**Kick-off memo: home video-dialysis totem**

Renal units want a nurse to guide peritoneal dialysis at home by video. Hospitals will buy the unit from us and lend it to one patient after another. It is a trolley cabinet from which a head with pan-tilt-zoom camera, touch screen and speakerphone is drawn up for a session, then put away.

**Volume and cost:** 100 a year, works cost €3,500 with electronics, and €4,000 for tooling. We are a small sheet-metal and machining firm with two fitters and no budget for moulds.

**Size:** footprint within 350 × 420 mm, in use and stowed. Stowed height 1.1 m at most. Mass 30 kg at most. One person wheels it and two lift it into a car. Each handle takes 220 N upward.

**In use**
- Lens at least 1.35 m up; screen centre 1.1 to 1.5 m up, for a seated patient.
- The camera sweeps a 120-degree sector in front at 150 degrees a second.
- Patients have weak hands: 50 N at most to raise or stow the head, once a day for five years.
- If whatever supports the head fails, it drops 60 mm at most.
- Raised, it stands on a floor 5 degrees out of level, and takes 10 N on the screen and a 30 N sideways push at the top.

**Surroundings:** rooms up to 35 °C, dripping dialysis fluid, daily alcohol wiping. 230 V, 70 W. IEC 60601-1 applies.

**Equipment fixed by the hospitals' video platform**
- Camera: 168 mm across, 156 mm tall, 1 kg, three M4 threads on an 84 mm circle, powered over its network lead (12.9 W).
- 15-inch touch monitor: 254 × 327 mm, 40 mm deep, VESA 100.
- Speakerphone: 120 mm across, USB.
- Radio unit: 82 × 185 × 30 mm; it works only outside metal.
- Computer, router and key-fob receiver, all small boxes.

Hospital technicians must reach the electronics with hand tools.

The designer's answer:

**1. Loads and the width of the head**

I budget 22 kg, of which the head is about 10.7 kg (105 N). A tally of parts comes nearer 25 kg, so the first unit must be weighed. A lighter unit tips sooner, so the sums on tipping take 21 kg, or 206 N.

The monitor stands upright. Lying down, it needs 327 mm plus 28 for rails and 10 for the cabinet: 365 mm, over the 350 limit. Upright, the head is 282 wide and the shell 292.

**2. Where the camera goes when the lid is shut**

A camera behind the screen's plane would need a head about 170 mm deep and would see only through a window. I hang it under the lid with its pan axis 22 mm ahead of the fascia, so the front is open and the head stays 82 deep. The bay blocks the view to the rear.

Stowed, the camera reaches 106 mm forward. The cabinet is therefore a shell 104 deep that guides the head, with a narrower cover in front whose inner face is at 110.5. Below the camera, the same space holds the electronics. With the head raised, seven screws free the cover for service.

**3. Drawing 708 mm out of a 900 mm cabinet**

Two 894 mm rails run on acetal sliders fixed in the shell. Raised, they overlap by 166 mm. The 0.4 mm total play lets the top, about 0.8 m higher, rock 0.4 × 790/166 = 2 mm. Half the overlap would double that. A third telescope stage would shorten the cabinet, which already meets its limit, and add two more rails.

The rails are extruded aluminium. Folded sheet would need added parts for the screw ports and the inner rib. The ports are open, so a solid die makes them, and one profile turned end for end serves both sides. That keeps tooling to one die. Shims of 0.5 to 1.5 mm behind the sliders absorb the shell's folding error.

**4. Balancing the head for weak hands**

A counterweight adds 9.5 kg and saves 2.3 kg of springs and anchors: 29 kg on the budget and 32 on the tally, before pulleys and legs. Two damped gas springs together give 90 N raised and 120 N lowered. The hand supplies 105 − 90 = 15 N at the top and pushes 120 − 105 = 15 N at the bottom, so the lid can't fall shut.

Even if a spring's whole 1,544 mm were 10 mm rod, it would buckle only at π² × 210,000 × 491/1,544² = 427 N.

A single 90 N spring, 78 mm off centre, would rack the sliders: 90 × 78/110 = 64 N at each end of the overlap, or about 26 N of friction at 0.2. Near the bottom it is 120 × 78/116 = 81 N, or 32 N of friction. The head would then weigh 99 N, so closing would take 120 − 99 + 32 = 53 N, over the limit. Two 45 N springs, one on each side, cancel the sideways racking, which leaves 15 N each way before other friction and the pull of the radio unit's lead; both are to be tested. The springs push 62 mm behind the fascia, not through the head's centre of mass, and the fore-and-aft racking from that is still to be worked out. They cost another spring and two anchors. The second clears the lock; the network sockets sit 52 mm off centre to clear it, and the aerial's lead passes in front of it.

**5. A lock that won't release a loaded head**

A sprung pin enters 16 keyholes, 45 mm apart, in the right rail. Its 5 mm neck sits in a 5.5 mm notch that its 7 mm tip can't pass. The user must lift the head 3 to 4 mm before the knob comes out, so a dead gas spring is felt first, and both hands are off the rim.

With the knob released, the pin should catch within one pitch: 105 N × 0.045 m = 4.7 J, against 74 J for the full stroke. But its neck yields at about 240 × 12.3/4 = 740 N, so it would need 4,700/(740 − 105) = 7 mm to stop the head unbent, and nothing there gives that much. The second catch, listed below, must take the fall. A separate hole holds the head shut. Polyurethane bumpers under two stop brackets keep it from being pulled out.

**6. Standing tall on a narrow foot**

The pads are 290 mm apart. A sideways push tips the raised unit at 206 × 145/1,670 = 18 N. Resisting 30 N needs a half-width of 30 × 1,670/206 = 243 mm, far over the limit. Ballast on this foot needs 35 kg in all. Fold-out legs would work, but stand in the patient's way and can be forgotten. A fall could hurt the patient, and a forward pull starts one at 206 × 172/1,670 = 21 N, so the unit must get them all the same. It tips near 11 degrees, so its centre of mass is about 145/tan 11° = 746 mm up and moves 746 × tan 5° = 65 mm outward on a 5 degree floor: the legs must reach over 243 + 65 = 308 mm from it on all sides, brake the wheels, and be interlocked so that the head is up only while they are out. The standard's push test may ask for more, and they break the footprint in use, which I have to put to the buyer.

With the legs folded, the wheels turn freely behind the pads, so a backward push rolls the unit away before it tips.

**7. Lifting and towing**

A handle at the top and one at the foot give each lifter a grip. With 220 N at mid-span, the 20 mm bar sees 220 × 284/4/785 = 20 MPa.

Lifted shut by the top handle, the lock pin also resists the gas springs: 220 − 105 + 120 = 235 N. At a 4 mm lever its neck sees 235 × 4/12.3 = 76 MPa, low for stainless 303.

Lifted with the head raised, 220 − 105 + 90 = 205 N reaches the two bumpers, and one may take it all. A rubber foot of their size is rated for 9 kg, or 88 N, so they are polyurethane of 90 Shore A. The narrow end sees 205/125 = 1.6 MPa, which at a modulus of about 20 MPa squeezes it by 8%.

The wheel brackets screw to the back wall and to two heels of the base plate. Towed at 25 degrees, the heels clear the floor by 22 mm.

**8. Camera axes**

The camera is bought whole, with drives and bearings.

| Axis | Need | Rated |
|---|---|---|
| Pan | 0.38 kg at 50 mm radius, 150 degrees/s in 0.1 s: 0.025 N m | 0.12 N m |
| Tilt | 0.13 kg, 10 mm out of balance: 0.013 N m; the same ramp at 30 mm radius: 0.003 N m | 0.03 N m |
| Zoom | 6 g lens: 0.06 N | 0.5 N |

**9. Mains, leads and dripping fluid**

A 100 W, 12 V supply feeds four fused outputs for computer, monitor, router and a 15.4 W injector for the camera. All but the monitor sit on one tray, screwed on from the front. A plate above it folds forward as a drip roof, and four 2 mm drains in the base lie behind the tray.

Seven leads cross to the head in an energy chain. Loose cords could catch in the moving rails. Every lead has a plug or ring tag at both ends, so head, harness and tray are built apart. The radio unit hangs outside on the top handle by a spring clip. Its lead is a coiled one, 0.6 m long at rest and stretched to 1.4 m when the head is up. A plain lead would hang 0.7 m slack beside the stowed unit, where someone may trip on it. The model draws the lead's way as a plain line, without the coils.

**Making 100 a year without moulds**

- Shell, fascia, wheel brackets, spring anchors, antenna hook: stainless 304, laser-cut and folded, for wiping or strength.
- Front cover, apron, bay, tray, stop brackets, cross members: aluminium 5052, laser-cut and folded; visible ones powder coated.
- Base plate: 5 mm S235, laser-cut, drilled and tapped.
- Rails: 6063 extrusion, sawn and drilled.
- Lid and sliders: milled acetal.
- Handle posts, bars and caps: 6061, milled, sawn and turned.
- Speaker cradle and harness clamps: printed PA12.
- Bought: camera, monitor, speakerphone, electronics, gas springs, chain, wheels, fasteners.

**Order of assembly**

1. Press nuts and studs into the sheet parts.
2. Screw foot handle and shell to the base; add sliders, wheels, inlet, stop brackets and lock.
3. Build the head: rails, cross members, monitor, lid with camera, fascia with speakerphone, apron, gas springs.
4. Pull the pin and lower the head onto the sliders. Screw down the springs' feet and fit the stop dogs.
5. Fit chain plate and harness; plug in and clamp the leads from the head's open back, then close it.
6. Fit the wired tray, connect and test the earth, then fit cover and radio unit.

For service, the front cover exposes every unit on the tray, and the raised head's back cover, taken off once the radio unit is unhooked, exposes its plugs.

**Check against the brief**

| Target | Verdict |
|---|---|
| Footprint 350 × 420 | Missed in use once the legs are out (over 616 wide and deep). Stowed, to be checked with the legs folded: 316 × 367 without them |
| Stowed 1.1 m | Met: 975 mm |
| 30 kg | Open: 22 kg budget, tally near 25, which leaves 5 kg for the legs and the second catch; to be weighed |
| Lens, screen heights | Met: lens 1,522 mm (at least 1,350), screen centre 1,294 mm (1,100 to 1,500) |
| 120 degrees, 150 degrees/s | Sector met: the fascia lies 22 mm behind the pan axis, so 180 degrees are open. The drive's speed is just 150 degrees/s, with no margin; to be measured |
| 220 N a handle | To be tested: on paper the bar sees 20 MPa, the lock's neck 76, the acetal under the post screws 9 with all the pull at one post, and a bumper 1.6 with all of the 205 N on it. The shell's 1.2 mm foot tabs and back wall also lie in the path and aren't worked out. At 25 kg the whole unit weighs 245 N, so use both handles |
| 50 N by hand | To be tested: on paper 15 N to press the lid shut and 15 N at the top, both before friction and the pull of the coiled lead; the lock's knob takes 21 N |
| Five years' daily use | To be tested: 1,825 times up and down, for springs, sliders, chain and coiled lead |
| 60 mm drop | Missed: with the knob held out, nothing catches the head. With it released, the pin can't be relied on: in free fall it has a 2 mm window at 0.9 m/s, and its neck would bend. The lift needs a second catch that trips on speed, whatever the knob does; its stop within 60 mm has to be tested |
| 5 degree floor | Met on estimate against tipping, which starts near 11 degrees. On a slope to the rear only the pads' grip stops it rolling; to be tested |
| 10 N on screen | Met on a level floor: 206 × 152/1,446 = 22 N at its upper edge before the pads lift, provided they grip: at 10 N all the pads together bear at least (206 × 152 − 10 × 1,446)/324 = 52 N, so they need a friction of 0.19. On a 5 degree slope to the rear it may roll, so the legs must brake the wheels; both to be tested |
| 30 N push | Missed: 18 N, and open until the legs of section 6 are designed in. Move it stowed; don't lean on it |
| 230 V, 70 W | Missed on estimate: full loads draw 5.6 A × 12 V = 67 W before supply losses, so the peak probably exceeds 70 W. At 85% efficiency it is 79 W, at 75% it is 90; will the buyer accept 90? |
| 35 °C, wiping | To be tested: the heat inside isn't worked out, nor is alcohol on the camera's polycarbonate bubble proven |
| Drips, IEC 60601-1 | To be tested; the mouth has no seal and needs one, or a gutter, if drips get past the roof, and the standard's push test is at risk without the legs |
| Fixed equipment, hand tools | Met: every unit has its seat, held by screws, nuts or a clip |
| Wheeled by one person, lifted by two | To be tested. Two lifters would share 245 N on the tally, about 123 each, or 147 each at 30 kg |
| €3,500 and €4,000 | Not costed, and the legs and the second catch come on top; served by folded sheet, one solid die, printed plastics and a complete bought camera |

The model that follows has neither the legs nor the second catch, and I won't release it without them.

design.py (build123d, millimetres) builds the pieces and their assembly, and ends with product, the parts list, where each made piece names the folder of its shop programs. Its other words: bodies: what moves as one, the first standing still; joins: how the copies of a body hold; joints: a tree, each at 0 in the pose drawn; after: joints that move first; holds_by: the pair that keeps a setting, or hand, or load; loose: taken away before the rest moves; stops: copies that meet at the end of a range; springs: their two ends; cables: drawn only; order: each copy with the way it comes from, and how far; show: about six seconds of the product at work; bends: pressed aside as the other moves; yearly: how many are made in a year; spec: the ratings, loads, sizes and flows of such a product; drives: what moves each axis; tools: tool points with their payload. Part 1 of 3:

FILE: design.py
"""Telescoping video-dialysis totem: a head with pan-tilt-zoom camera, touch screen and speakerphone that is drawn up out of a trolley cabinet."""

import math

from build123d import *


RIGHT, LEFT, BACK, FRONT, UP, DOWN = (1, 0, 0), (-1, 0, 0), (0, 1, 0), (0, -1, 0), (0, 0, 1), (0, 0, -1)
SIDES = (-1, 1)
LOW, HIGH = (Align.CENTER, Align.CENTER, Align.MIN), (Align.CENTER, Align.CENTER, Align.MAX)
CLEAR = {3: 3.4, 4: 4.5, 5: 5.5, 8: 8.5}  # clearance holes
PITCH = {3: 0.5, 4: 0.7, 5: 0.8, 6: 1, 8: 1.25}
PILOT = {2.9: 2.3}  # pilot holes of tapping screws
CLINCH = {3: (4.2, 6.3, 1.5), 4: (5.4, 7.9, 2), 5: (6.4, 8.7, 2)}  # shank, body, height
STANDOFF_D = 4.2
SINK = 2.24  # head of an ISO 10642 screw, in diameters
VENT_W = 4


def seat(x, y, z, way):
    """The place of a screw, nut or plug that faces this way."""
    return Plane((x, y, z), x_dir=BACK if abs(way[0]) > 0.9 else Vector(RIGHT) - Vector(way) * way[0], z_dir=way).location


def behind(seats, depth):
    """The places of the nuts for these screws, beyond that much metal."""
    return [s * Pos(0, 0, -depth) * Rot(180, 0, 0) for s in seats]


def polar(r, *angles):
    return [(r * math.cos(math.radians(a)), r * math.sin(math.radians(a))) for a in angles]


# Cabinet: x and y as in the product, heights from the top of the base plate
PAD_D, PAD_H, BASE_T, BASE_BACK = 20, 5, 5, 100
WHEEL_X, WHEEL_Y = 96, 166  # the wheels stand on the floor and are the rearmost support: pushed back, the raised totem rolls before it tips
HEEL_Y, HEEL_TIP, HEEL_ROOT = 130, (-14, 16), (-26, 20)  # a heel ahead of each wheel carries its bracket, and clears the floor by 22 when towed at 25 degrees
HEEL = [(WHEEL_X + HEEL_ROOT[0], BASE_BACK), *[(WHEEL_X + x, HEEL_Y) for x in HEEL_TIP], (WHEEL_X + HEEL_ROOT[1], BASE_BACK)]
BASE_OUTLINE = [*HEEL, (158, BASE_BACK), (158, -16), (130, -44), (130, -92), (157, -116), (157, -170), (108, -170), (68, -120)]  # right half
BASE_R = 5
PADS = [(s * x, y) for s in SIDES for x, y in ((145, -158), (145, 86))]
DRAIN_D, DRAINS = 2, [(s * x, -24) for s in SIDES for x in (20, 90)]  # the only openings in the floor of the fire enclosure (IEC 60601-1, 11.3), behind the tray
SHELL_T, SHELL_H, SHELL_X, SHELL_BACK, SHELL_FRONT, LIP_END = 1.2, 900, 146, 92, -12, -28
COVER_T, COVER_R, COVER_X, COVER_FRONT, COVER_END = 1.5, 3, 123, -112, -13.5
LIP_X = COVER_X - COVER_T
TAB_L, SIDE_TAB_Y, SIDE_TAB_W, BACK_TAB_W = 22, 40, 42, 60
SHELL_VENT_Z, SHELL_VENT_L, SHELL_VENTS, SHELL_VENT_PITCH = (120, 185, 660), 50, 13, 13  # the air comes in by the two lower rows
BASE_SCREWS = [seat(x, y, -BASE_T, DOWN) for x, y in [(s * 133, y) for s in SIDES for y in (25.5, 54.5)] + [(s * 19, 79) for s in SIDES]]
COVER_SCREWS = [seat(s * COVER_X, -21, z, (s, 0, 0)) for s in SIDES for z in (210, 495, 848)]
COVER_FOOT_SCREW = seat(0, COVER_FRONT, 10, FRONT)
BRACKET_SCREWS = [seat(s * 137, SHELL_FRONT, z, FRONT) for s in SIDES for z in (558, 758)]

# Lift
STROKE, OVERTRAVEL, BUFFER_D, BUFFER_H = 708, 4, 14, 7  # the head is lifted by the overtravel to free its lock
RAIL_L, RAIL_X, RAIL_FRONT, RAIL_BACK, RAIL_WEB, RAIL_NOSE = 894, 140, 6, 82, 2, 3.5
GROOVE_Y, GROOVE_W, GROOVE_DEPTH = 52, 16, 8
RIB_Y, RIB_T, RIB_X, RIB_SCREW_X, FLANGE_T, FLANGE_X = 22, 4.5, 102, 107, 3, 95
PORT_X, PORT_Y, PORT_D, PORT_SLIT, PORT_BOSS, PORT_TAP = 134.5, (30, 66.5), 4.2, 2.6, 4.5, 14  # screw ports, open for a solid die
SLIDER_PLAY, SLIDER_L, SLIDER_Z, SLIDER_PITCH, SLIDER_LEAD, SLIDER_BEVEL = 0.4, 174, 795, 75, (6, 1.5), 2  # behind the three screws on each side
SHIM_T = 1  # picked from 0.5 to 1.5 to suit the folded shell and the head, so that the play stays as drawn
SLIDER_W, SLIDER_T = GROOVE_W - SLIDER_PLAY, SHELL_X - SHELL_T - SHIM_T - RAIL_X + GROOVE_DEPTH - SLIDER_PLAY / 2
SLIDER_HOLES = (-SLIDER_PITCH, 0, SLIDER_PITCH)
SLIDER_SCREWS = [seat(s * SHELL_X, GROOVE_Y, SLIDER_Z + z, (s, 0, 0)) for s in SIDES for z in SLIDER_HOLES]
SHIMS = [seat(s * (SHELL_X - SHELL_T), GROOVE_Y, SLIDER_Z, (-s, 0, 0)) * Rot(0, 0, 90) for s in SIDES]
GLIDE_D, GLIDE_H, GLIDE_HOLE, GLIDE_Y = 12, 4, 5, 75  # they keep the rails' feet off the shell's walls
GLIDES = [seat(s * RAIL_X, GLIDE_Y, GLIDE_D - RAIL_L, (s, 0, 0)) for s in SIDES]
HEAD_Z = SHELL_T + BUFFER_H + RAIL_L + STROKE
CABINET = Pos(0, 0, PAD_H + BASE_T)
HEAD = CABINET * Pos(0, 0, HEAD_Z)

# Balance: two damped gas springs, rod down, carry the head's 105 N with 90 N at the top and 120 N at the bottom, so the last of the way down is pushed
SPRING_X, SPRING_L, SPRING_STROKE, SPRING_SPARE, SPRING_TUBE, SPRING_BODY, SPRING_ROD = 78, 1544, 720, 6, 22, 773, 10
BALL_D, BALL_RISE, BALL_SOCKET, BALL_STUD = 13, 13, (20, 13, 24), (8, 16.5, 11)  # socket: head, shank, reach; stud: thread, its length, flats
ANCHOR_T, ANCHOR_W, ANCHOR_WEB, ANCHOR_FOOT, ANCHOR_EYE = 3, 30, 30, 30, 17
ANCHORS = [CABINET * at * Rot(0, 0, 90 + 90 * s) for s in SIDES for at in (
    Pos(s * (SPRING_X + BALL_RISE), RAIL_BACK - FLANGE_T - ANCHOR_EYE, 0),
    seat(s * (SPRING_X + BALL_RISE), RAIL_BACK - FLANGE_T, ANCHOR_EYE + SPRING_L - SPRING_SPARE, FRONT))]  # on the base and in the rail, first left, then right
ANCHOR_SEATS, STUD_SEAT = [seat(-22, s * 7.5, ANCHOR_T, UP) for s in SIDES], seat(0, 0, ANCHOR_EYE, RIGHT)
ANCHOR_FOOT_SCREWS = [CABINET.inverse() * a * s for a in ANCHORS[::2] for s in ANCHOR_SEATS]
ANCHOR_HEAD_SCREWS = [HEAD.inverse() * a * s for a in ANCHORS[1::2] for s in behind(ANCHOR_SEATS, ANCHOR_T + FLANGE_T)]
BALLS = [Pos((a * Pos(BALL_RISE, 0, ANCHOR_EYE)).position) * Rot(0, 0, 180 * (k > 1)) for k, a in enumerate(ANCHORS)]

# Upper stop: a dog at each rail's foot brings a polyurethane bumper up under the folded top of a bracket
DOG_LEG, DOG_T, DOG_W, DOG_HOLES, BUMPER_REACH = 50, 6, 16, (20, 42), 43
BUMPER_D, BUMPER_H, BUMPER_STUD, BUMPER_PLATE = (15, 12.6), 15, 13, (13, 1.5)
DOG_Z = DOG_LEG + 4 - RAIL_L
DOGS = [Pos(s * RIB_SCREW_X, RIB_Y, DOG_Z) * Rot(180, 0, 0) for s in SIDES]
DOG_SEATS, BUMPER_SEAT = [seat(0, DOG_T, z, BACK) for z in DOG_HOLES], seat(0, BUMPER_REACH, 0, DOWN)
DOG_SCREWS = [d * s for d in DOGS for s in DOG_SEATS]
STOP_Z = HEAD_Z + DOG_Z + BUMPER_H + OVERTRAVEL
BRACKET_T, BRACKET_X, BRACKET_Z, BRACKET_TOE, BRACKET_TOP_Y, BRACKET_FLANGE_X = 2.5, 120, (545, 620, 770), 143, (-15, -45), 97

# Lock: a sprung pin with a necked tip, in a row of keyholes in the right rail. A head that bears on the pin traps it, so the knob only comes out while the other hand carries
# the head by its handle, even if the gas springs have failed. Let go, the pin catches the head within one pitch, the last time with the lid 35 above the rim
LOCK_X, LOCK_Z, LOCK_TRAVEL = 112, 735, 8  # under the antenna when the head is down
LOCK_TIP, LOCK_TIP_L, LOCK_NECK, LOCK_GAP = 7, 2, 5, 1  # the gap lies on each side of the rail's flange
LOCK_HOLE, LOCK_NOTCH, CATCHES, CATCH_PITCH = 9, 5.5, 16, 45
LOCK_BORE, LOCK_PLAY, LOCK_GUIDE, LOCK_STEM, LOCK_STEM_HOLE, LOCK_END = 10, 0.05, 12, 6, 6.2, 3
KNOB_D, KNOB_H, KNOB_THREAD, KNOB_DEPTH, KNOB_BUSH, KNOB_WAIST, KNOB_RELIEF = 20, 18, 5, 7.5, (7.5, 9), (0.5, 3.5, 5.5), (3.8, 1.2)  # DIN 319 E20
LOCK_BLOCK_L, LOCK_BLOCK_W, LOCK_BLOCK_T, LOCK_BLOCK_HOLES = 48, 22, 36, (-17, 17)
LOCK_SHOULDER, LOCK_NECK_L, LOCK_COLLAR = RAIL_BACK + LOCK_GAP - SHELL_BACK - LOCK_BLOCK_T, FLANGE_T + 2 * LOCK_GAP, LOCK_GUIDE - LOCK_BLOCK_T  # from the block's outer face
COIL_D, COIL_WIRE, COIL_TURNS, COIL_FREE, COIL_ROOM, COIL_L = 8.2, 0.9, 9, 26, 9, -LOCK_COLLAR - LOCK_END  # 8 N engaged, 21 N pulled
LOCK = seat(LOCK_X, SHELL_BACK + LOCK_BLOCK_T, LOCK_Z, BACK)
LOCK_SCREWS = [LOCK * Pos(0, y) for y in LOCK_BLOCK_HOLES]

# Wheel brackets and sockets on the back wall
WHEEL_D, WHEEL_W, WHEEL_HUB_W, AXLE_D, AXLE_SHOULDER = 60, 22, 24.6, 8, 25
CARRIER_T, CARRIER_TOE, CARRIER_SCREW_X, CARRIER_Z, CARRIER_HOLES = 3, -19, -10, (-14, 58), (-4, 14, 48)  # from the wheel's middle
CARRIER_NOSE_R, CARRIER_KNEE, CARRIER_ROOT = 12, (-32, 16), 16
AXLE_Z = WHEEL_D / 2 - PAD_H - BASE_T
CARRIER_FOOT_Y, CARRIER_FOOT_TOE, CARRIER_FOOT_SEAT = (-62, -38), -10, (-1, -49, CARRIER_T - AXLE_Z)  # its foot is screwed to the heel, so the base plate takes the wheel's load
WHEELS = [Pos(s * WHEEL_X, WHEEL_Y, AXLE_Z) for s in SIDES]
CARRIER_BACK = SHELL_BACK - WHEEL_Y
CARRIER_SCREWS = [w * seat(s * CARRIER_SCREW_X, CARRIER_BACK + CARRIER_T, z, BACK) for w, s in zip(WHEELS, SIDES) for z in CARRIER_HOLES]
CARRIER_FOOT_SCREWS = [w * Pos(s * CARRIER_FOOT_SEAT[0], *CARRIER_FOOT_SEAT[1:]) for w, s in zip(WHEELS, SIDES)]
INLET, INLET_CUT, INLET_T, INLET_HOLES = seat(-44, SHELL_BACK, 42, BACK) * Rot(0, 0, 180), (27.5, 47.5), 3, (-20, 20)  # IEC 60320 C14
INLET_SCREWS = [INLET * Pos(x, 0, INLET_T) for x in INLET_HOLES]
INLET_DEPTH, INLET_TAB_L, INLET_LIVE, INLET_EARTH = 24, 8, (4, 17.5), (0, -11.5)
BOOT_SIZE, BOOT_WALL, BOOT_GRIP, BOOT_Z = (31, 51, 42), 2, 1.5, -3  # it is stretched over the inlet's body, and insulates the tabs
CORD_D, CORD_X, CORD_CLIP_Y, CLIP_T, CLIP_W, CLIP_HOLE, CLIP_REACH = 6, -52, (-2, -32), 1.2, 10, (11, 4.4), 16  # the mains cord is clipped to the floor, 40 from all that moves
CLIPS = [Pos(CORD_X, y) * Rot(0, 0, 180) for y in CORD_CLIP_Y]
CLIP_LEGS, CLIP_WASHER_T = 2 * CLIP_T + 0.2, 0.8
CLIP_WASHERS = [c * Pos(CLIP_HOLE[0], 0, CLIP_LEGS) for c in CLIPS]
NET_SOCKET_X, NET_SOCKET_Z = 52, (30, 66)  # clear of the right gas spring
NET_SOCKETS, NET_SOCKET_D = [seat(NET_SOCKET_X, SHELL_BACK, z, BACK) for z in NET_SOCKET_Z], 20  # RJ45 bulkheads
NET_SOCKET_PORTS = {"outside": ("rj45", seat(0, 0, 3, UP)), "inside": ("rj45", seat(0, 0, -26, DOWN))}
EARTH_STUD, COVER_STUD, STUD_L = seat(20, SHELL_BACK, 34, FRONT), seat(-COVER_X, -92, 360, RIGHT), 15
TAG_T, LOCK_WASHER_T, EARTH_NUT_T = 0.8, 0.9, 3.2

# Electronics tray
TRAY_T, TRAY_Y, TRAY_X, TRAY_H, TRAY_FLANGE, TRAY_FOOT_W, TRAY_FOOT_H, TRAY_LIP = 1.5, -51.5, 116, 580, 16, 70, 48, 18
TRAY_STUD = seat(-88, TRAY_Y, 376, FRONT)  # earth for the head and the front cover
TRAY_SCREWS, PLATE_SCREWS = ([seat(s * 104, TRAY_Y - TRAY_T, z, FRONT) for s in SIDES] for z in (565, 605))
TRAY_FOOT_SCREWS = [seat(s * 24, -102, TRAY_T, UP) for s in SIDES]
SUPPLY, BOARD, ROUTER, INJECTOR, COMPUTER, RECEIVER = (seat(x, TRAY_Y - TRAY_T, z, FRONT) for x, z in ((-55, 145), (62, 135), (-30, 305), (80, 305), (-25, 455), (86, 455)))
SUPPLY = SUPPLY * Rot(0, 0, -90)
SUPPLY_SIZE, ROUTER_SIZE, INJECTOR_SIZE, COMPUTER_SIZE, RECEIVER_SIZE = (129, 97, 30), (120, 66, 26), (44, 70, 24), (140, 100, 42), (30, 56, 16)
SUPPLY_HOLES, EAR_T, EAR_REACH = [(57.5, 38), (-59, -43)], 1.5, 11  # each unit is screwed by its ears, from the front
TERMINALS = [(SUPPLY_SIZE[0] / 2 - 8.5, -40.75 + 9.5 * k, 17) for k in range(7)]  # L, N, earth, two minus, two plus
COMPUTER_HOLES = [(a * (COMPUTER_SIZE[0] + EAR_REACH) / 2, b * 38) for a in SIDES for b in SIDES]
ROUTER_HOLES, INJECTOR_HOLES, RECEIVER_HOLES = ([(s * (size[0] + EAR_REACH) / 2, 0) for s in SIDES] for size in (ROUTER_SIZE, INJECTOR_SIZE, RECEIVER_SIZE))
UNITS = [(SUPPLY, SUPPLY_HOLES), (ROUTER, ROUTER_HOLES), (INJECTOR, INJECTOR_HOLES), (COMPUTER, COMPUTER_HOLES), (RECEIVER, RECEIVER_HOLES)]
UNIT_SCREWS = [at * Pos(x, y, EAR_T) for at, spots in UNITS for x, y in spots]
PCB_T, POWER_BOARD_SIZE, PCB_R, PCB_HOLE, POWER_BOARD_LIFT = 1.6, (76, 84), 3, 3.2, 8 - TRAY_T
POWER_BOARD_HOLES = [(a * 33, b * 37) for a in SIDES for b in SIDES]
POWER_IN, POWER_OUTS, TERMINAL_PITCH = (0, -35), [(x, 32) for x in (-21, -7, 7, 21)], 5.08  # the outputs are keyed plug-in terminals, MSTB 2.5
BOARD_STANDOFFS = [BOARD * Pos(x, y, -TRAY_T) for x, y in POWER_BOARD_HOLES]
PLUGS = {"rj45": ((11.7, 8, 12), (13, 10, 16)), "usb": ((12, 4.5, 9), (15, 8, 18)), "hdmi": ((14, 4.5, 8), (20, 10, 18)), "dc": ((5.5, 5.5, 9), (9, 9, 16)), "coax": ((4.5, 4.5, 5), (7, 7, 12))}  # nose and grip
PLUG_GRIP = 0.04  # by which a socket's springs are pressed aside


def port(kind, x, edge, size, z):
    """A socket in a unit's upper (1) or lower (-1) edge."""
    return kind, seat(x, edge * size[1] / 2, z, (0, edge, 0))


ROUTER_PORTS = {"line": port("rj45", 20, -1, ROUTER_SIZE, 14), "antenna": port("rj45", 36, -1, ROUTER_SIZE, 14), "router power": port("dc", 52, -1, ROUTER_SIZE, 14),
                "to computer": port("rj45", -38, -1, ROUTER_SIZE, 14), "to injector": port("rj45", 45, 1, ROUTER_SIZE, 14)}
INJECTOR_PORTS = {"injector power": port("dc", -5, -1, INJECTOR_SIZE, 14), "injector in": port("rj45", -11, 1, INJECTOR_SIZE, 14), "injector out": port("rj45", 11, 1, INJECTOR_SIZE, 14)}
COMPUTER_PORTS = {"computer network": port("rj45", -43, -1, COMPUTER_SIZE, 14), "computer fob": port("usb", 20, -1, COMPUTER_SIZE, 28), "computer power": port("dc", 58, -1, COMPUTER_SIZE, 28),
                  "computer audio": port("usb", -20, 1, COMPUTER_SIZE, 29), "computer touch": port("usb", 2, 1, COMPUTER_SIZE, 29), "computer video": port("hdmi", 25, 1, COMPUTER_SIZE, 29)}
RECEIVER_PORTS = {"receiver out": port("usb", 0, -1, RECEIVER_SIZE, 9), "receiver in": port("coax", 0, 1, RECEIVER_SIZE, 9)}

# Harness: seven leads in an energy chain, each with a plug or ring tag at both ends, so that head, harness and tray are built and changed apart
PLATE_Z = TRAY_H + 2  # the chain's fixed end and its clamp sit on a plate of their own above the tray
ROOF_X, ROOF_Z, ROOF_FRONT, ROOF_SLOPE = 112, 712, COVER_FRONT + COVER_T + 2, 10  # the plate's top is folded forward: a drip roof over all the units
LEAD_WAY, LEAD_WAY_Z = (150, 36), 672  # the window under the roof, which plugs and tag pass
LEADS = {"earth": 2.5, "audio": 3.5, "touch": 3.5, "video": 4.5, "screen power": 3.5, "camera": 3.8, "aerial": 2.5}  # in the energy chain, from left to right
LEAD_X = {name: 6.5 * (k - 3) for k, name in enumerate(LEADS)}
LOOP_Z, ARCH_Z, LEADS_Y = 466, LEAD_WAY_Z + 4, 50  # where the leads turn, below and above the plate's clamp, and where they pass the speakerphone
CHAIN_INSIDE, CHAIN_OUTSIDE, CHAIN_END_SPAN, CHAIN_HOLES = (50, 10), (57.5, 15), (-8, 24), (-15, 15)  # its two ends lie twice its radius of 48 apart
CHAIN_FLOOR, CHAIN_BAND = (CHAIN_OUTSIDE[1] - CHAIN_INSIDE[1]) / 2, (CHAIN_OUTSIDE[0] - CHAIN_INSIDE[0]) / 2
PLATE_CHAIN_END, CHAIN_SEATS = seat(0, TRAY_Y, PLATE_Z + CHAIN_END_SPAN[1], BACK), [Pos(x, 0, CHAIN_FLOOR) for x in CHAIN_HOLES]
PLATE_CHAIN_SCREWS = [PLATE_CHAIN_END * s for s in CHAIN_SEATS]
CLAMP_SIZE, CLAMP_Z, CLAMP_BITE, CLAMP_HOLES = (80, 16, 9), 634, 0.5, (-33, 33)
CLAMP_SEATS = [Pos(x, 0, CLAMP_SIZE[2]) for x in CLAMP_HOLES]  # each clamp is screwed down last, from its open side, over the laid leads
PLATE_CLAMP = seat(0, TRAY_Y, CLAMP_Z, BACK)
PLATE_CLAMP_SCREWS = [PLATE_CLAMP * s for s in CLAMP_SEATS]

# Handles
BAR_D, BAR_L, BAR_TAP, SOCKET_D, SOCKET_DEPTH, CAP_T = 20, 292, 14, 20.2, 4, 4.5
POST_T, POST_W, POST_LEAN, POST_H, POST_R, POST_KNEE, POST_FILLET, POST_HOLES, POST_TAP = 12, 24, 24, 40, 12.5, (21, 12), 6, (-6, 6), 13
POST_X = BAR_L / 2 - SOCKET_DEPTH + POST_T / 2
TOP_POST_Y, FOOT_POST_Y = 78, -134

# Head: x and y as in the product, heights from the underside of the lid
LID_T, LID_R, LID_PILOT = 10, 5, 8.5
HOOK_GAP = 2.5  # room for the hook's screw heads
LID_BACK = TOP_POST_Y + POST_LEAN + BAR_D / 2 + HOOK_GAP
LID_OUTLINE = [(115, LID_BACK), (157, 94), (157, 64), (149, 54), (149, -17), (126, -30), (126, -115)]  # right half
LID_SCREWS = [seat(s * PORT_X, y, LID_T, UP) for s in SIDES for y in PORT_Y]
TOP_POST_SCREWS = [seat(s * POST_X, TOP_POST_Y + y, 0, DOWN) for s in SIDES for y in POST_HOLES]
FOOT_POST_SCREWS = [seat(s * POST_X, FOOT_POST_Y + y, -BASE_T, DOWN) for s in SIDES for y in POST_HOLES]
AERIAL, AERIAL_HOLE, AERIAL_STEM = Pos(119, 52, LID_T), 6.5, 17
AERIAL_PORTS = {"aerial": ("coax", seat(0, 0, -AERIAL_STEM, DOWN))}  # SMB
FASCIA_T, FASCIA_H, FASCIA_RETURN, WINDOW_W, WINDOW_H, SCREEN_Z = 1, 719, 20, 226, 304, -326
APRON_Z = (-FASCIA_H - 0.5, -812)  # the black sheet that shuts the head inside the cabinet's mouth
FASCIA_SCREWS, APRON_SCREWS = ([seat(s * (RAIL_X + FASCIA_T), 14, z, (s, 0, 0)) for s in SIDES for z in heights] for heights in ((-28, -368, -700), (-732, -800)))
GASKET_T, GASKET_SQUEEZE = 3, 1
MONITOR_SIZE, MONITOR_BOX, GLASS_SIZE, GLASS_ROOM = (253.5, 326.5, 13), (176, 250, 40), (WINDOW_W + 2, WINDOW_H, 3), 1.2
MONITOR = seat(0, FASCIA_T + GASKET_T - GASKET_SQUEEZE, SCREEN_Z, FRONT)
MONITOR_PORTS = {f"screen {name}": port(kind, x, -1, MONITOR_BOX, -28) for name, kind, x in (("touch", "usb", -21), ("video", "hdmi", 0), ("power", "dc", 18))}
VESA = 100
MEMBER_T, MEMBER_H, MEMBER_X, MEMBER_STEP_X, MEMBER_EARTH_X = 1.5, 30, 115, 91, -63
MEMBER_DEPTH = MONITOR.position.Y + MONITOR_BOX[2] - RIB_Y
MEMBERS = [Pos(0, RIB_Y, z) for z in (SCREEN_Z + VESA / 2, SCREEN_Z - VESA / 2, -640, -690, -760)]  # two for the monitor, one for the clamp, one for the chain's end, and one that the chain lies against
MEMBER_SEATS = [seat(s * RIB_SCREW_X, -MEMBER_T, 0, FRONT) for s in SIDES]  # in wide holes: they are tightened with the rails clamped to a gauge bar
MEMBER_BACK = seat(0, MEMBER_DEPTH + MEMBER_T, 0, BACK)
VESA_SEATS = [MEMBER_BACK * Pos(s * VESA / 2, 0) for s in SIDES]  # VESA 100
MEMBER_EARTH = MEMBER_BACK * Pos(MEMBER_EARTH_X, 0, -MEMBER_T)
MEMBER_SCREWS = [m * s for m in MEMBERS for s in MEMBER_SEATS]
HEAD_CLAMP, HEAD_CHAIN_END = (m * MEMBER_BACK for m in MEMBERS[2:4])  # raised, both stand above the rim, behind the back cover
HEAD_CLAMP_SCREWS = [HEAD_CLAMP * s for s in CLAMP_SEATS]
HEAD_CHAIN_SCREWS = [HEAD_CHAIN_END * s for s in CHAIN_SEATS]
LOCK_SEAT = seat(LOCK_X, RAIL_BACK, LOCK_Z - HEAD_Z, BACK)
LOCK_NOTCHES = [Pos(0, 0, k * CATCH_PITCH + (LOCK_NECK - LOCK_NOTCH) / 2) * LOCK_SEAT for k in range(CATCHES)]  # the head rests on the pin's neck by a notch's upper rim
LOCK_HOLES = [Pos(0, 0, z) * LOCK_SEAT for z in (*[k * CATCH_PITCH - OVERTRAVEL for k in range(CATCHES)], STROKE)]  # shut, the lid is pressed down to free the pin
BACK_T, BACK_X, BACK_H, BACK_SCREW_X, BACK_VENT_Z, BACK_VENT_L = 1.2, 104.5, 707, 100, (-90, -500), 50  # it ends above the rim, and comes off the raised head
BACK_SCREWS = [seat(s * BACK_SCREW_X, RAIL_BACK + BACK_T, -16 - 227 * k, BACK) for s in SIDES for k in range(4)]
BAY_T, BAY_H, BAY_MOUTH, BAY_CORNER, BAY_TAB_W, BAY_TAB_L, BAY_TAB_AT = 1.5, 162, (115, 2.2), (51.5, 66.75), 44, 18, 0.62
BAY_VENT_Z, BAY_VENT_L, BAY_VENT_W, BAY_VENT_PITCH = -124, 22, 3, 11
BAY_RUN = Vector(*BAY_CORNER) - Vector(*BAY_MOUTH)
BAY_WALLS = [Plane((s * (BAY_MOUTH[0] + BAY_TAB_AT * BAY_RUN.X), BAY_MOUTH[1] + BAY_TAB_AT * BAY_RUN.Y, 0), x_dir=(s * BAY_RUN.Y, -BAY_RUN.X, 0), z_dir=UP).location for s in SIDES]  # x points out of the bay
BAY_SCREWS = [w * seat(11, y, -BAY_T, DOWN) for w in BAY_WALLS for y in (-13, 13)]
BAY_BACK = BAY_CORNER[1] - BAY_T / 2
FLOOR_SLOPE, FLOOR_Z, FLOOR_L, FLOOR_FLANGE, FLOOR_X, FLOOR_VENT_Y = 11, -149, 63, 13, (47, 111), -27
BAY_FLOOR = Pos(0, BAY_BACK - BAY_T / 2, FLOOR_Z) * Rot(FLOOR_SLOPE, 0, 0)
FLOOR_SCREWS = [seat(s * 30, BAY_BACK + BAY_T, FLOOR_Z - 8, BACK) for s in SIDES]
SPEAKER = seat(0, FASCIA_T, -611, FRONT)
RING_R, RING_H, DISH_R, DISH_Z, CRADLE_WALL, CRADLE_DEPTH, CRADLE_LIP_R, CRADLE_LIP_Z, EAR_D, EAR_H = 92, 14, 68, -1, 2.5, 36, 57, -5, 12, 7
PHONE_D, PHONE_H, GRILLE_D = 120, 29, 94
PHONE_PORTS = {"phone": ("usb", seat(-22, 30, CRADLE_LIP_Z - PHONE_H, DOWN))}
EARS = polar(97.5, 45, 135, 225, 315)
RING_SCREWS = [SPEAKER * Pos(x, y, FASCIA_T) for x, y in EARS]
STRAP_T, STRAP_L, STRAP_W, STRAP_HOLES, PHONE_PAD = 1.5, 146, 30, (-66.5, 66.5), (80, 26, 3)
STRAP = SPEAKER * seat(0, 0, -CRADLE_DEPTH, DOWN)
STRAP_EYE, STRAP_EYE_PLAY, STRAP_LUG = (STRAP.inverse() * SPEAKER * PHONE_PORTS["phone"][1]).position, 0.6, (28, 44)  # an eye round its plug clocks the speakerphone
HOOK_T, HOOK_W, HOOK_X, HOOK_LIP, HOOK_LEG, HOOK_NOTCH, HOOK_HOLES = 0.8, 28, 68, 2, 46, (5, 7), (-21, -33)  # heights from the bar's axis
HOOK_CREST, HOOK_KNEE = (9.3, -4.2), -13  # the leg springs in under the bar, and lets go at about 20 N
HOOK = Pos(HOOK_X, TOP_POST_Y + POST_LEAN, LID_T + POST_H)
ANTENNA_SIZE = (82, 185, 30)
ANTENNA_DROP = 2 + ANTENNA_SIZE[1] / 2
ANTENNA = HOOK * seat(0, BAR_D / 2 + HOOK_GAP + HOOK_T, -ANTENNA_DROP, BACK) * Rot(0, 0, 180)
ANTENNA_HOLES = [(0, ANTENNA_DROP + z) for z in HOOK_HOLES]
ANTENNA_PORTS = {"antenna lead": port("rj45", -15, -1, ANTENNA_SIZE, 15)}
HOOK_SEATS = [seat(0, BAR_D / 2 + HOOK_GAP, z, FRONT) for z in HOOK_HOLES]

# Camera, bought whole: from the point where the pan and tilt axes cross
CAMERA_Y, CAMERA_TOP, CAMERA_WALL = -22, 98, 2.5
CAMERA = Pos(0, CAMERA_Y, -CAMERA_TOP)
NECK_R, SHOULDER_Z, SEAM_Z, BODY_R, BODY_LOW_R, BODY_LOW_Z, CHIN_R, CHIN_Z, MOUTH_R = (73.5, 75), 83, 77, 82.5, 79.5, 26, 73, 18, 61
PANELS, PANEL_ANGLE, PANEL_BEVEL, PANEL_RISE = 4, 18.5, 2.5, 1.5  # half angle and bevel in degrees
BUBBLE_R, BUBBLE_T, BUBBLE_DRAFT, BUBBLE_FLANGE_R, BUBBLE_FLANGE_Z, BUBBLE_FILLET = 58, 1.4, 3, 66, 21.5, 2
MOUNT_HOLES, MOUNT_TAP = polar(42, 90, 210, 330), 8
MOUNT_SCREWS = [seat(x, y + CAMERA_Y, LID_T, UP) for x, y in MOUNT_HOLES]
CHASSIS_R, CHASSIS_Z, SPINDLE_D, SPINDLE_L, TRUNNION_D, TRUNNION_L, CAMERA_PLAY = 70, 59, 20, 16, 8, 52, 0.1
CABLE_Z, CABLE_POCKET, GROMMET_HOLE, GROMMET_BORE = 68, (24, 16), 25, 19  # the socket lies open at the back, and its plug passes the grommet
CAMERA_PORTS = {"camera": ("rj45", seat(0, CHASSIS_R - 2, CABLE_Z, BACK))}
BLOCK_W, BLOCK_H, BLOCK_Y, BARREL_D, LENS_Y, ZOOM_TRAVEL = 32, 36, (-22, 26), 28, -44, 18
ZOOM_D, ZOOM_L, ZOOM_Y, GLASS_D = 20, 8, -36, 23
VISOR_R, VISOR_WALL, VISOR_SIDE, VISOR_SPAN, VISOR_DISC_R, VISOR_VENTS = 48, 1.6, 2, (60, -100), 30, (-34, -52)
DOME_R, DOME_WALL, DOME_SLOT, DOME_SLOT_BACK = 51.5, 1.5, 31, 16


# Features that many pieces share
def holes(seats, d, depth, start=0.0):
    """Holes that go in from these seats."""
    with Locations(*[s * Pos(0, 0, -start) for s in seats]):
        Cylinder(d / 2, depth, align=HIGH, mode=Mode.SUBTRACT)


def blind_holes(seats, thread, depth):
    """Tapped holes, with the tap drill's run-out and point."""
    core = thread - PITCH[thread]
    holes(seats, thread, depth)
    holes(seats, core, depth + 3 * PITCH[thread])
    with Locations(*[s * Pos(0, 0, -depth - 3 * PITCH[thread]) for s in seats]):
        Cone(0, core / 2, 0.3 * core, align=HIGH, mode=Mode.SUBTRACT)


def countersinks(seats, thread, depth):
    with Locations(*seats):
        CounterSinkHole(CLEAR[thread] / 2, SINK * thread / 2, depth, 90)


def slots(seats, length, width, depth):
    """Slots along each seat's y."""
    with BuildSketch(*[Plane(s) for s in seats]) as outline:
        SlotOverall(length, width, rotation=90)
    extrude(outline.sketch, amount=depth, both=True, mode=Mode.SUBTRACT)


def whole(half):
    """An outline from its right half."""
    return [*half, *[(-x, y) for x, y in reversed(half)]]


def folded(plane, line, t, r=None):
    """Section of a sheet that is folded along this middle line; the inside radius is one thickness unless given."""
    points, r = [Vector(*p) for p in line], r or t
    ways = [(b - a).normalized() for a, b in zip(points, points[1:])]
    across = [Vector(-w.Y, w.X) for w in ways]
    mitres = [across[0], *[(a + b) / (1 + a.dot(b)) for a, b in zip(across, across[1:])], across[-1]]
    turns = [math.copysign(1, a.cross(b).Z) for a, b in zip(ways, ways[1:])]
    with BuildSketch(plane) as section:
        with BuildLine():
            for side in SIDES:
                FilletPolyline([p + m * (side * t / 2) for p, m in zip(points, mitres)], radius=[r if turn == side else r + t for turn in turns])
            for k in (0, -1):
                Line(points[k] - mitres[k] * (t / 2), points[k] + mitres[k] * (t / 2))
        make_face()
    return section.sketch


def tab(at, width, length, t, up=1):
    """A tab folded along x from a wall's edge, with reliefs; at lies on the edge, in the middle of the wall's thickness."""
    with Locations(at * Pos(0, 0, up * 1.25 * t)):
        Box(2 * t, width + 2 * t, 2.5 * t, mode=Mode.SUBTRACT)
    section = folded(Plane(at * Plane.XZ.location), [(0, up * 3 * t), (0, up * t / 2), (length - t / 2, up * t / 2)], t)
    extrude(section, amount=width / 2, both=True)


def turned(outline, mode=Mode.ADD):
    """Revolves an outline of radii and heights about z."""
    with BuildSketch(Plane.XZ) as section:
        Polygon(*outline, align=None)
    revolve(section.sketch, Axis.Z, mode=mode)


def block(x, y, z, mode=Mode.ADD):
    with Locations((sum(x) / 2, sum(y) / 2, sum(z) / 2)):
        Box(abs(x[1] - x[0]), abs(y[1] - y[0]), abs(z[1] - z[0]), mode=mode)


def on_top(spots, z, way=UP):
    return [seat(x, y, z, way) for x, y in spots]


# Cabinet
def make_base_plate():
    with BuildPart() as plate:
        with BuildSketch() as outline:
            Polygon(*whole(BASE_OUTLINE), align=None)
            fillet(outline.vertices(), BASE_R)
        extrude(amount=BASE_T, dir=DOWN)
        holes(on_top(DRAINS, 0), DRAIN_D, BASE_T)
        countersinks(BASE_SCREWS, 5, BASE_T)
        countersinks(FOOT_POST_SCREWS, 4, BASE_T)
        holes(TRAY_FOOT_SCREWS, 4, BASE_T, TRAY_T)
        holes(CLIP_WASHERS, 4, BASE_T, CLIP_LEGS)
        holes(ANCHOR_FOOT_SCREWS, 5, BASE_T, ANCHOR_T)
        holes(CARRIER_FOOT_SCREWS, 5, BASE_T, CARRIER_T)
    return plate.part


def make_shell():
    t = SHELL_T
    x, lip, front, back = SHELL_X - t / 2, LIP_X - t / 2, SHELL_FRONT + t / 2, SHELL_BACK - t / 2
    with BuildPart() as shell:
        extrude(folded(Plane.XY, whole([(lip, LIP_END), (lip, front), (x, front), (x, back)]), t), amount=SHELL_H, dir=UP)
        for side in SIDES:
            tab(Pos(side * x, SIDE_TAB_Y) * Rot(0, 0, 90 + 90 * side), SIDE_TAB_W, TAB_L, t)
        tab(Pos(0, back) * Rot(0, 0, -90), BACK_TAB_W, TAB_L, t)
        holes(BASE_SCREWS, CLINCH[5][0], t, BASE_T)
        holes(COVER_SCREWS, CLINCH[3][0], t, COVER_T)
        holes(BRACKET_SCREWS, CLEAR[4], t)
        holes(SLIDER_SCREWS, CLEAR[5], t)
        holes(CARRIER_SCREWS, CLINCH[5][0], t, CARRIER_T)
        holes(LOCK_SCREWS, CLINCH[4][0], t, LOCK_BLOCK_T)
        holes([LOCK], LOCK_BORE + 1, t, LOCK_BLOCK_T)
        holes(INLET_SCREWS, CLINCH[3][0], t, INLET_T)
        holes(NET_SOCKETS, NET_SOCKET_D + 0.5, t)
        holes([EARTH_STUD], 4, t, -t)
        with BuildSketch(Plane(INLET)):
            RectangleRounded(*INLET_CUT, 1.5)
        extrude(amount=-t, mode=Mode.SUBTRACT)
        slots([seat((k - SHELL_VENTS // 2) * SHELL_VENT_PITCH, back, z, BACK) for k in range(SHELL_VENTS) for z in SHELL_VENT_Z], SHELL_VENT_L, VENT_W, t)
    return shell.part


def make_front_cover():
    x = COVER_X - COVER_T / 2
    with BuildPart() as cover:
        extrude(folded(Plane.XY, whole([(x, COVER_END), (x, COVER_FRONT + COVER_T / 2)]), COVER_T, COVER_R), amount=SHELL_H, dir=UP)
        holes(COVER_SCREWS, CLEAR[3] + 0.4, COVER_T)
        holes([COVER_FOOT_SCREW], CLEAR[4], COVER_T)
        holes([COVER_STUD], 4, COVER_T, -COVER_T)  # for the flush earth stud
    return cover.part


def make_slider():
    x, y, (long, deep) = SLIDER_L / 2, SLIDER_W / 2, SLIDER_LEAD
    with BuildPart() as slider:
        with BuildSketch():
            Polygon(*whole([(x - long, -y), (x, deep - y), (x, y - deep), (x - long, y)]), align=None)
        extrude(amount=SLIDER_T, dir=UP)
        with BuildSketch(Plane.XZ):
            Polygon(*whole([(x, 0), (x, SLIDER_T - SLIDER_BEVEL), (x - SLIDER_BEVEL, SLIDER_T)]), align=None)
        extrude(amount=SLIDER_W, both=True, mode=Mode.INTERSECT)
        holes(on_top([(x, 0) for x in SLIDER_HOLES], SLIDER_T), 5, SLIDER_T)
    return slider.part


def make_slider_shim():
    with BuildPart() as shim:
        with BuildSketch():
            RectangleRounded(SLIDER_L, SLIDER_W, SLIDER_W / 3)
        extrude(amount=SHIM_T)
        holes(on_top([(x, 0) for x in SLIDER_HOLES], SHIM_T), CLEAR[5], SHIM_T)
    return shim.part


def make_right_stop_bracket():
    t, (foot, knee, neck), (back, front) = BRACKET_T, BRACKET_Z, BRACKET_TOP_Y
    x, y, top = BRACKET_X - t / 2, SHELL_FRONT + SHELL_T + t / 2, STOP_Z + t / 2 - foot
    at = Pos(0, 0, -foot)
    with BuildPart() as bracket:
        extrude(folded(Plane.XY, [(BRACKET_TOE, y), (x, y), (x, front)], t), amount=neck - foot, dir=UP)
        extrude(folded(Plane.XY, [(x, front), (x, TRAY_Y + t / 2), (BRACKET_FLANGE_X, TRAY_Y + t / 2)], t), amount=knee - foot, dir=UP)
        extrude(folded(Plane.XZ.offset(-back), [(x, neck - foot), (x, top), (BRACKET_FLANGE_X, top)], t), amount=back - front, dir=FRONT)
        holes([at * s for s in BRACKET_SCREWS[2:]], CLINCH[4][0], t, SHELL_T)
        holes([at * TRAY_SCREWS[1], at * PLATE_SCREWS[1]], CLINCH[4][0], t, TRAY_T)
    return bracket.part


def make_left_stop_bracket():
    return mirror(make_right_stop_bracket(), Plane.YZ)


def make_lock_block():
    mouth = [seat(0, 0, -LOCK_BLOCK_T, DOWN)]
    with BuildPart() as lock:
        with BuildSketch():
            RectangleRounded(LOCK_BLOCK_W, LOCK_BLOCK_L, 5)
        extrude(amount=-LOCK_BLOCK_T)
        holes(mouth, LOCK_STEM_HOLE, LOCK_BLOCK_T)
        holes(mouth, COIL_ROOM, LOCK_BLOCK_T - LOCK_END)
        holes(mouth, LOCK_BORE, LOCK_GUIDE + LOCK_TRAVEL)
        holes(on_top([(0, y) for y in LOCK_BLOCK_HOLES], 0), CLEAR[4], LOCK_BLOCK_T)
    return lock.part


def make_plunger_pin():
    tip, neck, body, stem, thread, relief = (d / 2 for d in (LOCK_TIP, LOCK_NECK, LOCK_BORE - LOCK_PLAY, LOCK_STEM, KNOB_THREAD, KNOB_RELIEF[0]))
    barb, top = LOCK_SHOULDER - LOCK_NECK_L, KNOB_DEPTH - 1
    end = barb - LOCK_TIP_L
    with BuildPart() as pin:
        turned([(0, end), (tip - 0.5, end), (tip, end + 0.5), (tip, barb), (neck, barb), (neck, LOCK_SHOULDER), (body, LOCK_SHOULDER), (body, LOCK_COLLAR), (stem, LOCK_COLLAR), (stem, 0),
                (relief, 0), (relief, KNOB_RELIEF[1]), (thread, KNOB_RELIEF[1]), (thread, top - 0.6), (thread - 0.6, top), (0, top)])
    return pin.part


def make_plunger_spring():
    return make_ring(COIL_D - 2 * COIL_WIRE, COIL_D, COIL_L)


def make_right_wheel_bracket():
    t, (low, high) = CARRIER_T, CARRIER_Z
    x, root = (AXLE_SHOULDER + t) / 2, CARRIER_BACK + CARRIER_ROOT
    with BuildPart() as bracket:
        extrude(folded(Plane.XY.offset(low), [(x, root), (x, CARRIER_BACK + t / 2), (CARRIER_TOE, CARRIER_BACK + t / 2)], t), amount=high - low, dir=UP)
        with BuildSketch(Plane.YZ.offset(x)):
            with BuildLine():
                tip = CenterArc((0, 0), CARRIER_NOSE_R, -90, 175)
                Polyline(tip @ 1, CARRIER_KNEE, (root, high), (root, low), (CARRIER_FOOT_Y[1], low), tip @ 0)
            make_face()
            Circle(3.1, mode=Mode.SUBTRACT)
        extrude(amount=t / 2, both=True)
        foot = folded(Plane.XZ.offset(-CARRIER_FOOT_Y[0]), [(x, low + t), (x, t / 2 - AXLE_Z), (CARRIER_FOOT_TOE, t / 2 - AXLE_Z)], t)
        extrude(foot, amount=CARRIER_FOOT_Y[1] - CARRIER_FOOT_Y[0], dir=BACK)
        holes([Pos(CARRIER_FOOT_SEAT), *[seat(CARRIER_SCREW_X, CARRIER_BACK + t, z, BACK) for z in CARRIER_HOLES]], CLEAR[5], t)
    return bracket.part


def make_left_wheel_bracket():
    return mirror(make_right_wheel_bracket(), Plane.YZ)


def make_tray():
    t = TRAY_T
    x, y, lip = TRAY_X - t / 2, TRAY_Y - t / 2, COVER_FRONT + COVER_T + t / 2
    with BuildPart() as tray:
        extrude(folded(Plane.XY.offset(TRAY_FOOT_H), whole([(x, TRAY_Y - TRAY_FLANGE), (x, y)]), t), amount=TRAY_H - TRAY_FOOT_H, dir=UP)
        extrude(folded(Plane.YZ, [(y, TRAY_FOOT_H), (y, t / 2), (lip, t / 2), (lip, TRAY_LIP)], t), amount=TRAY_FOOT_W / 2, both=True)
        holes(TRAY_SCREWS + TRAY_FOOT_SCREWS, CLEAR[4] + 0.5, t)
        holes([COVER_FOOT_SCREW], CLINCH[4][0], t, COVER_T)
        holes(UNIT_SCREWS, CLINCH[3][0], t, EAR_T)
        holes(BOARD_STANDOFFS, STANDOFF_D, t, -t)
        holes([TRAY_STUD], 4, t, -t)
    return tray.part


def make_chain_plate():
    t = TRAY_T
    y = TRAY_Y - t / 2
    eave = (ROOF_FRONT, ROOF_Z - (y - ROOF_FRONT) * math.tan(math.radians(ROOF_SLOPE)))
    with BuildPart() as plate:
        extrude(folded(Plane.YZ, [(y, PLATE_Z), (y, ROOF_Z), eave], t), amount=ROOF_X, both=True)
        with BuildSketch(Plane(seat(0, TRAY_Y, LEAD_WAY_Z, FRONT))):
            RectangleRounded(*LEAD_WAY, 8)
        extrude(amount=t, mode=Mode.SUBTRACT)
        holes(PLATE_SCREWS, CLEAR[4] + 0.5, t)
        holes(PLATE_CHAIN_SCREWS, CLINCH[3][0], t, CHAIN_FLOOR)
        holes(PLATE_CLAMP_SCREWS, CLINCH[3][0], t, CLAMP_SIZE[2])
    return plate.part


def make_harness_clamp():
    length, width, height = CLAMP_SIZE
    with BuildPart() as clamp:
        with BuildSketch():
            RectangleRounded(length, width, 4)
        extrude(amount=height)
        for name, d in LEADS.items():
            with BuildSketch(Plane.XZ):
                with Locations((LEAD_X[name], 0)):
                    SlotOverall(2 * (d - CLAMP_BITE), d + 0.4, rotation=90)
            extrude(amount=width, both=True, mode=Mode.SUBTRACT)
        holes(CLAMP_SEATS, CLEAR[3], height)
    return clamp.part


def make_power_board():
    with BuildPart() as board:
        with BuildSketch():
            RectangleRounded(*POWER_BOARD_SIZE, PCB_R)
        extrude(amount=PCB_T)
        holes(on_top(POWER_BOARD_HOLES, PCB_T), PCB_HOLE, PCB_T)
    return board.part


# Handles
def make_handle_post():
    x, (outer, inner), head = POST_W / 2, POST_KNEE, Vector(POST_LEAN, POST_H)
    touch = []
    for knee, side in ((Vector(x, inner), 1), (Vector(-x, outer), -1)):
        reach = knee - head
        touch.append(head + reach.normalized().rotate(Axis.Z, side * math.degrees(math.acos(POST_R / reach.length))) * POST_R)
    with BuildPart() as post:
        with BuildSketch() as outline:
            with BuildLine():
                Polyline(touch[1], (-x, outer), (-x, 0), (x, 0), (x, inner), touch[0])
                ThreePointArc(touch[0], head + Vector(0, POST_R), touch[1])
            make_face()
            fillet(outline.vertices().filter_by_position(Axis.Y, inner - 1, outer + 1), POST_FILLET)
        extrude(amount=POST_T / 2, both=True)
        holes([seat(POST_LEAN, POST_H, s * POST_T / 2, (0, 0, s)) for s in SIDES], SOCKET_D, SOCKET_DEPTH)
        holes([seat(POST_LEAN, POST_H, POST_T / 2, UP)], CLEAR[5], POST_T)
        blind_holes([seat(x, 0, 0, FRONT) for x in POST_HOLES], 4, POST_TAP)
    return post.part


def make_handle_bar():
    with BuildPart() as bar:
        Cylinder(BAR_D / 2, BAR_L)
        blind_holes([seat(0, 0, s * BAR_L / 2, (0, 0, s)) for s in SIDES], 5, BAR_TAP)
    return bar.part


def make_handle_cap():
    with BuildPart() as cap:
        Cylinder(BAR_D / 2, CAP_T, align=LOW)
        chamfer(cap.edges().group_by(Axis.Z)[-1], 0.5)
        countersinks([Pos(0, 0, CAP_T)], 5, CAP_T)
    return cap.part


# Head
def rail_section():
    """Outline of the right rail: nose, groove, rear flange, two screw ports and the rib."""
    x, web, floor = RAIL_X, RAIL_X - RAIL_WEB, RAIL_X - GROOVE_DEPTH
    near, far, boss = GROOVE_Y - GROOVE_W / 2, GROOVE_Y + GROOVE_W / 2, PORT_X - PORT_BOSS
    return [(x, RAIL_FRONT), (x, near), (floor, near), (floor, far), (x, far), (x, RAIL_BACK), (FLANGE_X, RAIL_BACK), (FLANGE_X, RAIL_BACK - FLANGE_T), (web, RAIL_BACK - FLANGE_T),
            (web, PORT_Y[1] + PORT_BOSS), (boss, PORT_Y[1] + PORT_BOSS), (boss, near - RAIL_WEB), (web, near - RAIL_WEB), (web, PORT_Y[0] + PORT_BOSS), (boss, PORT_Y[0] + PORT_BOSS),
            (boss, RIB_Y + RIB_T), (RIB_X, RIB_Y + RIB_T), (RIB_X, RIB_Y), (x - RAIL_NOSE, RIB_Y), (x - RAIL_NOSE, RAIL_FRONT)]


def on_side(side, seats):
    return [s for s in seats if s.position.X * side > 0]


def rail(side):
    with BuildPart() as part:
        with BuildSketch() as section:
            Polygon(*[(side * x, y) for x, y in rail_section()], align=None)
            fillet(section.vertices(), 0.5)
            with Locations(*[(side * PORT_X, y) for y in PORT_Y]):
                Circle(PORT_D / 2, mode=Mode.SUBTRACT)
                with Locations((-side * PORT_BOSS, 0)):
                    Rectangle(2 * PORT_BOSS, PORT_SLIT, mode=Mode.SUBTRACT)
        extrude(amount=RAIL_L, dir=DOWN)
        holes(on_side(side, LID_SCREWS), 5, PORT_TAP, LID_T)
        holes(on_side(side, FASCIA_SCREWS + APRON_SCREWS), 3, RAIL_NOSE, FASCIA_T)
        holes(on_side(side, MEMBER_SCREWS), 4, RIB_T, MEMBER_T)
        holes(on_side(side, DOG_SCREWS), 4, RIB_T, DOG_T)
        holes(on_side(side, BACK_SCREWS), 3, FLANGE_T, BACK_T)
        holes(on_side(side, GLIDES), GLIDE_HOLE, RAIL_WEB)
        if side * LOCK_X > 0:
            holes(LOCK_NOTCHES, LOCK_NOTCH, FLANGE_T)
            holes(LOCK_HOLES, LOCK_HOLE, FLANGE_T)
        holes(on_side(side, ANCHOR_HEAD_SCREWS), CLEAR[5], FLANGE_T)
    return part.part


def make_left_rail():
    return rail(-1)


def make_right_rail():
    return rail(1)


def make_cross_member():
    t = MEMBER_T
    with BuildPart() as member:
        extrude(folded(Plane.XY, whole([(MEMBER_X, -t / 2), (MEMBER_STEP_X, -t / 2), (MEMBER_STEP_X, MEMBER_DEPTH + t / 2)]), t), amount=MEMBER_H / 2, both=True)
        holes(MEMBER_SEATS, CLEAR[4] + 0.5, t)
        holes(VESA_SEATS, CLEAR[4], t)
        holes([MEMBER_EARTH], 4, t, -t)
        holes([MEMBER_BACK * s for s in CLAMP_SEATS], CLINCH[3][0], t, CLAMP_SIZE[2])
        holes([MEMBER_BACK * s for s in CHAIN_SEATS], CLINCH[3][0], t, CHAIN_FLOOR)
    return member.part


def make_spring_anchor():
    t = ANCHOR_T
    with BuildPart() as anchor:
        extrude(folded(Plane.XZ, [(-ANCHOR_FOOT, t / 2), (-t / 2, t / 2), (-t / 2, ANCHOR_WEB)], t), amount=ANCHOR_W / 2, both=True)
        fillet(anchor.edges().filter_by(Axis.X).group_by(Axis.Z)[-1], ANCHOR_W / 3)
        holes(ANCHOR_SEATS, CLINCH[5][0], t)
        holes([STUD_SEAT], CLEAR[BALL_STUD[0]], t)
    return anchor.part

def make_stop_dog():
    with BuildPart() as dog:
        with BuildSketch(Plane.YZ):
            Polygon((0, 0), (DOG_LEG, 0), (DOG_LEG, DOG_T), (DOG_T, DOG_T), (DOG_T, DOG_LEG), (0, DOG_LEG), align=None)
        extrude(amount=DOG_W / 2, both=True)
        holes(DOG_SEATS, CLEAR[4], DOG_T)
        holes([BUMPER_SEAT], 4, DOG_T)
    return dog.part


def fascia_section(z):
    x = RAIL_X + FASCIA_T / 2
    return folded(Plane.XY.offset(z), whole([(x, FASCIA_RETURN), (x, FASCIA_T / 2)]), FASCIA_T)


def make_fascia():
    t = FASCIA_T
    with BuildPart() as fascia:
        extrude(fascia_section(0), amount=FASCIA_H, dir=DOWN)
        with BuildSketch(Plane.XZ):
            RectangleRounded(WINDOW_W, WINDOW_H - 2 * SCREEN_Z, 1.5)  # open at the top: screen and camera bay
            with Locations((0, SPEAKER.position.Z)):
                Circle(RING_R + 0.6)
        extrude(amount=-t, mode=Mode.SUBTRACT)
        holes(RING_SCREWS + FASCIA_SCREWS, CLEAR[3], t)
    return fascia.part


def make_apron():
    top, bottom = APRON_Z
    with BuildPart() as apron:
        extrude(fascia_section(top), amount=top - bottom, dir=DOWN)
        holes(APRON_SCREWS, CLEAR[3], FASCIA_T)
    return apron.part


def make_screen_gasket():
    width, height, _ = MONITOR_SIZE
    with BuildPart() as gasket:
        with BuildSketch():
            Rectangle(width - 1, height - 1)
            with Locations((0, height / 2)):
                Rectangle(WINDOW_W + 4, height + WINDOW_H + 4, mode=Mode.SUBTRACT)
        extrude(amount=GASKET_T)
    return gasket.part


def make_back_cover():
    with BuildPart() as cover:
        block((-BACK_X, BACK_X), (RAIL_BACK, RAIL_BACK + BACK_T), (-BACK_H, 0))
        fillet(cover.edges().filter_by(Axis.Y), 2)
        holes(BACK_SCREWS, CLEAR[3], BACK_T)
        slots([seat((k - SHELL_VENTS // 2) * SHELL_VENT_PITCH, RAIL_BACK, z, BACK) for k in range(SHELL_VENTS) for z in BACK_VENT_Z], BACK_VENT_L, VENT_W, BACK_T)
    return cover.part


def make_bay_liner():
    t = BAY_T
    with BuildPart() as liner:
        extrude(folded(Plane.XY, whole([BAY_MOUTH, BAY_CORNER]), t), amount=BAY_H, dir=DOWN)
        for side, wall in zip(SIDES, BAY_WALLS):
            tab(wall, BAY_TAB_W, BAY_TAB_L, t, up=-1)
            slots([wall * seat(0, -side * (k - 2) * BAY_VENT_PITCH, BAY_VENT_Z, RIGHT) for k in range(7)], BAY_VENT_L, BAY_VENT_W, t)
        slots([seat(k * BAY_VENT_PITCH, BAY_CORNER[1], BAY_VENT_Z, BACK) for k in range(-3, 4)], BAY_VENT_L, BAY_VENT_W, t)
        holes(BAY_SCREWS + FLOOR_SCREWS, CLEAR[3], t)
        holes([seat(0, BAY_BACK + t, CABLE_Z - CAMERA_TOP, BACK)], GROMMET_HOLE, t)
    return liner.part


def make_bay_floor():
    t, (narrow, wide), slope = BAY_T, FLOOR_X, math.radians(FLOOR_SLOPE)
    root = -3 * t
    with BuildPart() as floor:
        extrude(folded(Plane.YZ, [(root, 0), (0, 0), (-FLOOR_FLANGE * math.sin(slope), -FLOOR_FLANGE * math.cos(slope))], t), amount=narrow, both=True)
        with BuildSketch():
            Polygon(*whole([(wide, -FLOOR_L), (wide + (FLOOR_L + root) * BAY_RUN.X / BAY_RUN.Y * math.cos(slope), root)]), align=None)
        extrude(amount=t / 2, both=True)
        slots(on_top([(k * BAY_VENT_PITCH, FLOOR_VENT_Y) for k in range(-5, 6)], 0), BAY_VENT_L, BAY_VENT_W, t)
        holes([BAY_FLOOR.inverse() * s for s in FLOOR_SCREWS], PILOT[2.9], 2 * t, t / 2)
    return floor.part


def make_lid():
    with BuildPart() as lid:
        with BuildSketch() as outline:
            Polygon(*whole(LID_OUTLINE), align=None)
            fillet(outline.vertices(), LID_R)
        extrude(amount=LID_T, dir=UP)
        countersinks(LID_SCREWS, 5, LID_T)
        countersinks(MOUNT_SCREWS + TOP_POST_SCREWS, 4, LID_T)
        holes([AERIAL], AERIAL_HOLE, LID_T)
        holes(BAY_SCREWS, PILOT[2.9], LID_PILOT, BAY_T)
    return lid.part
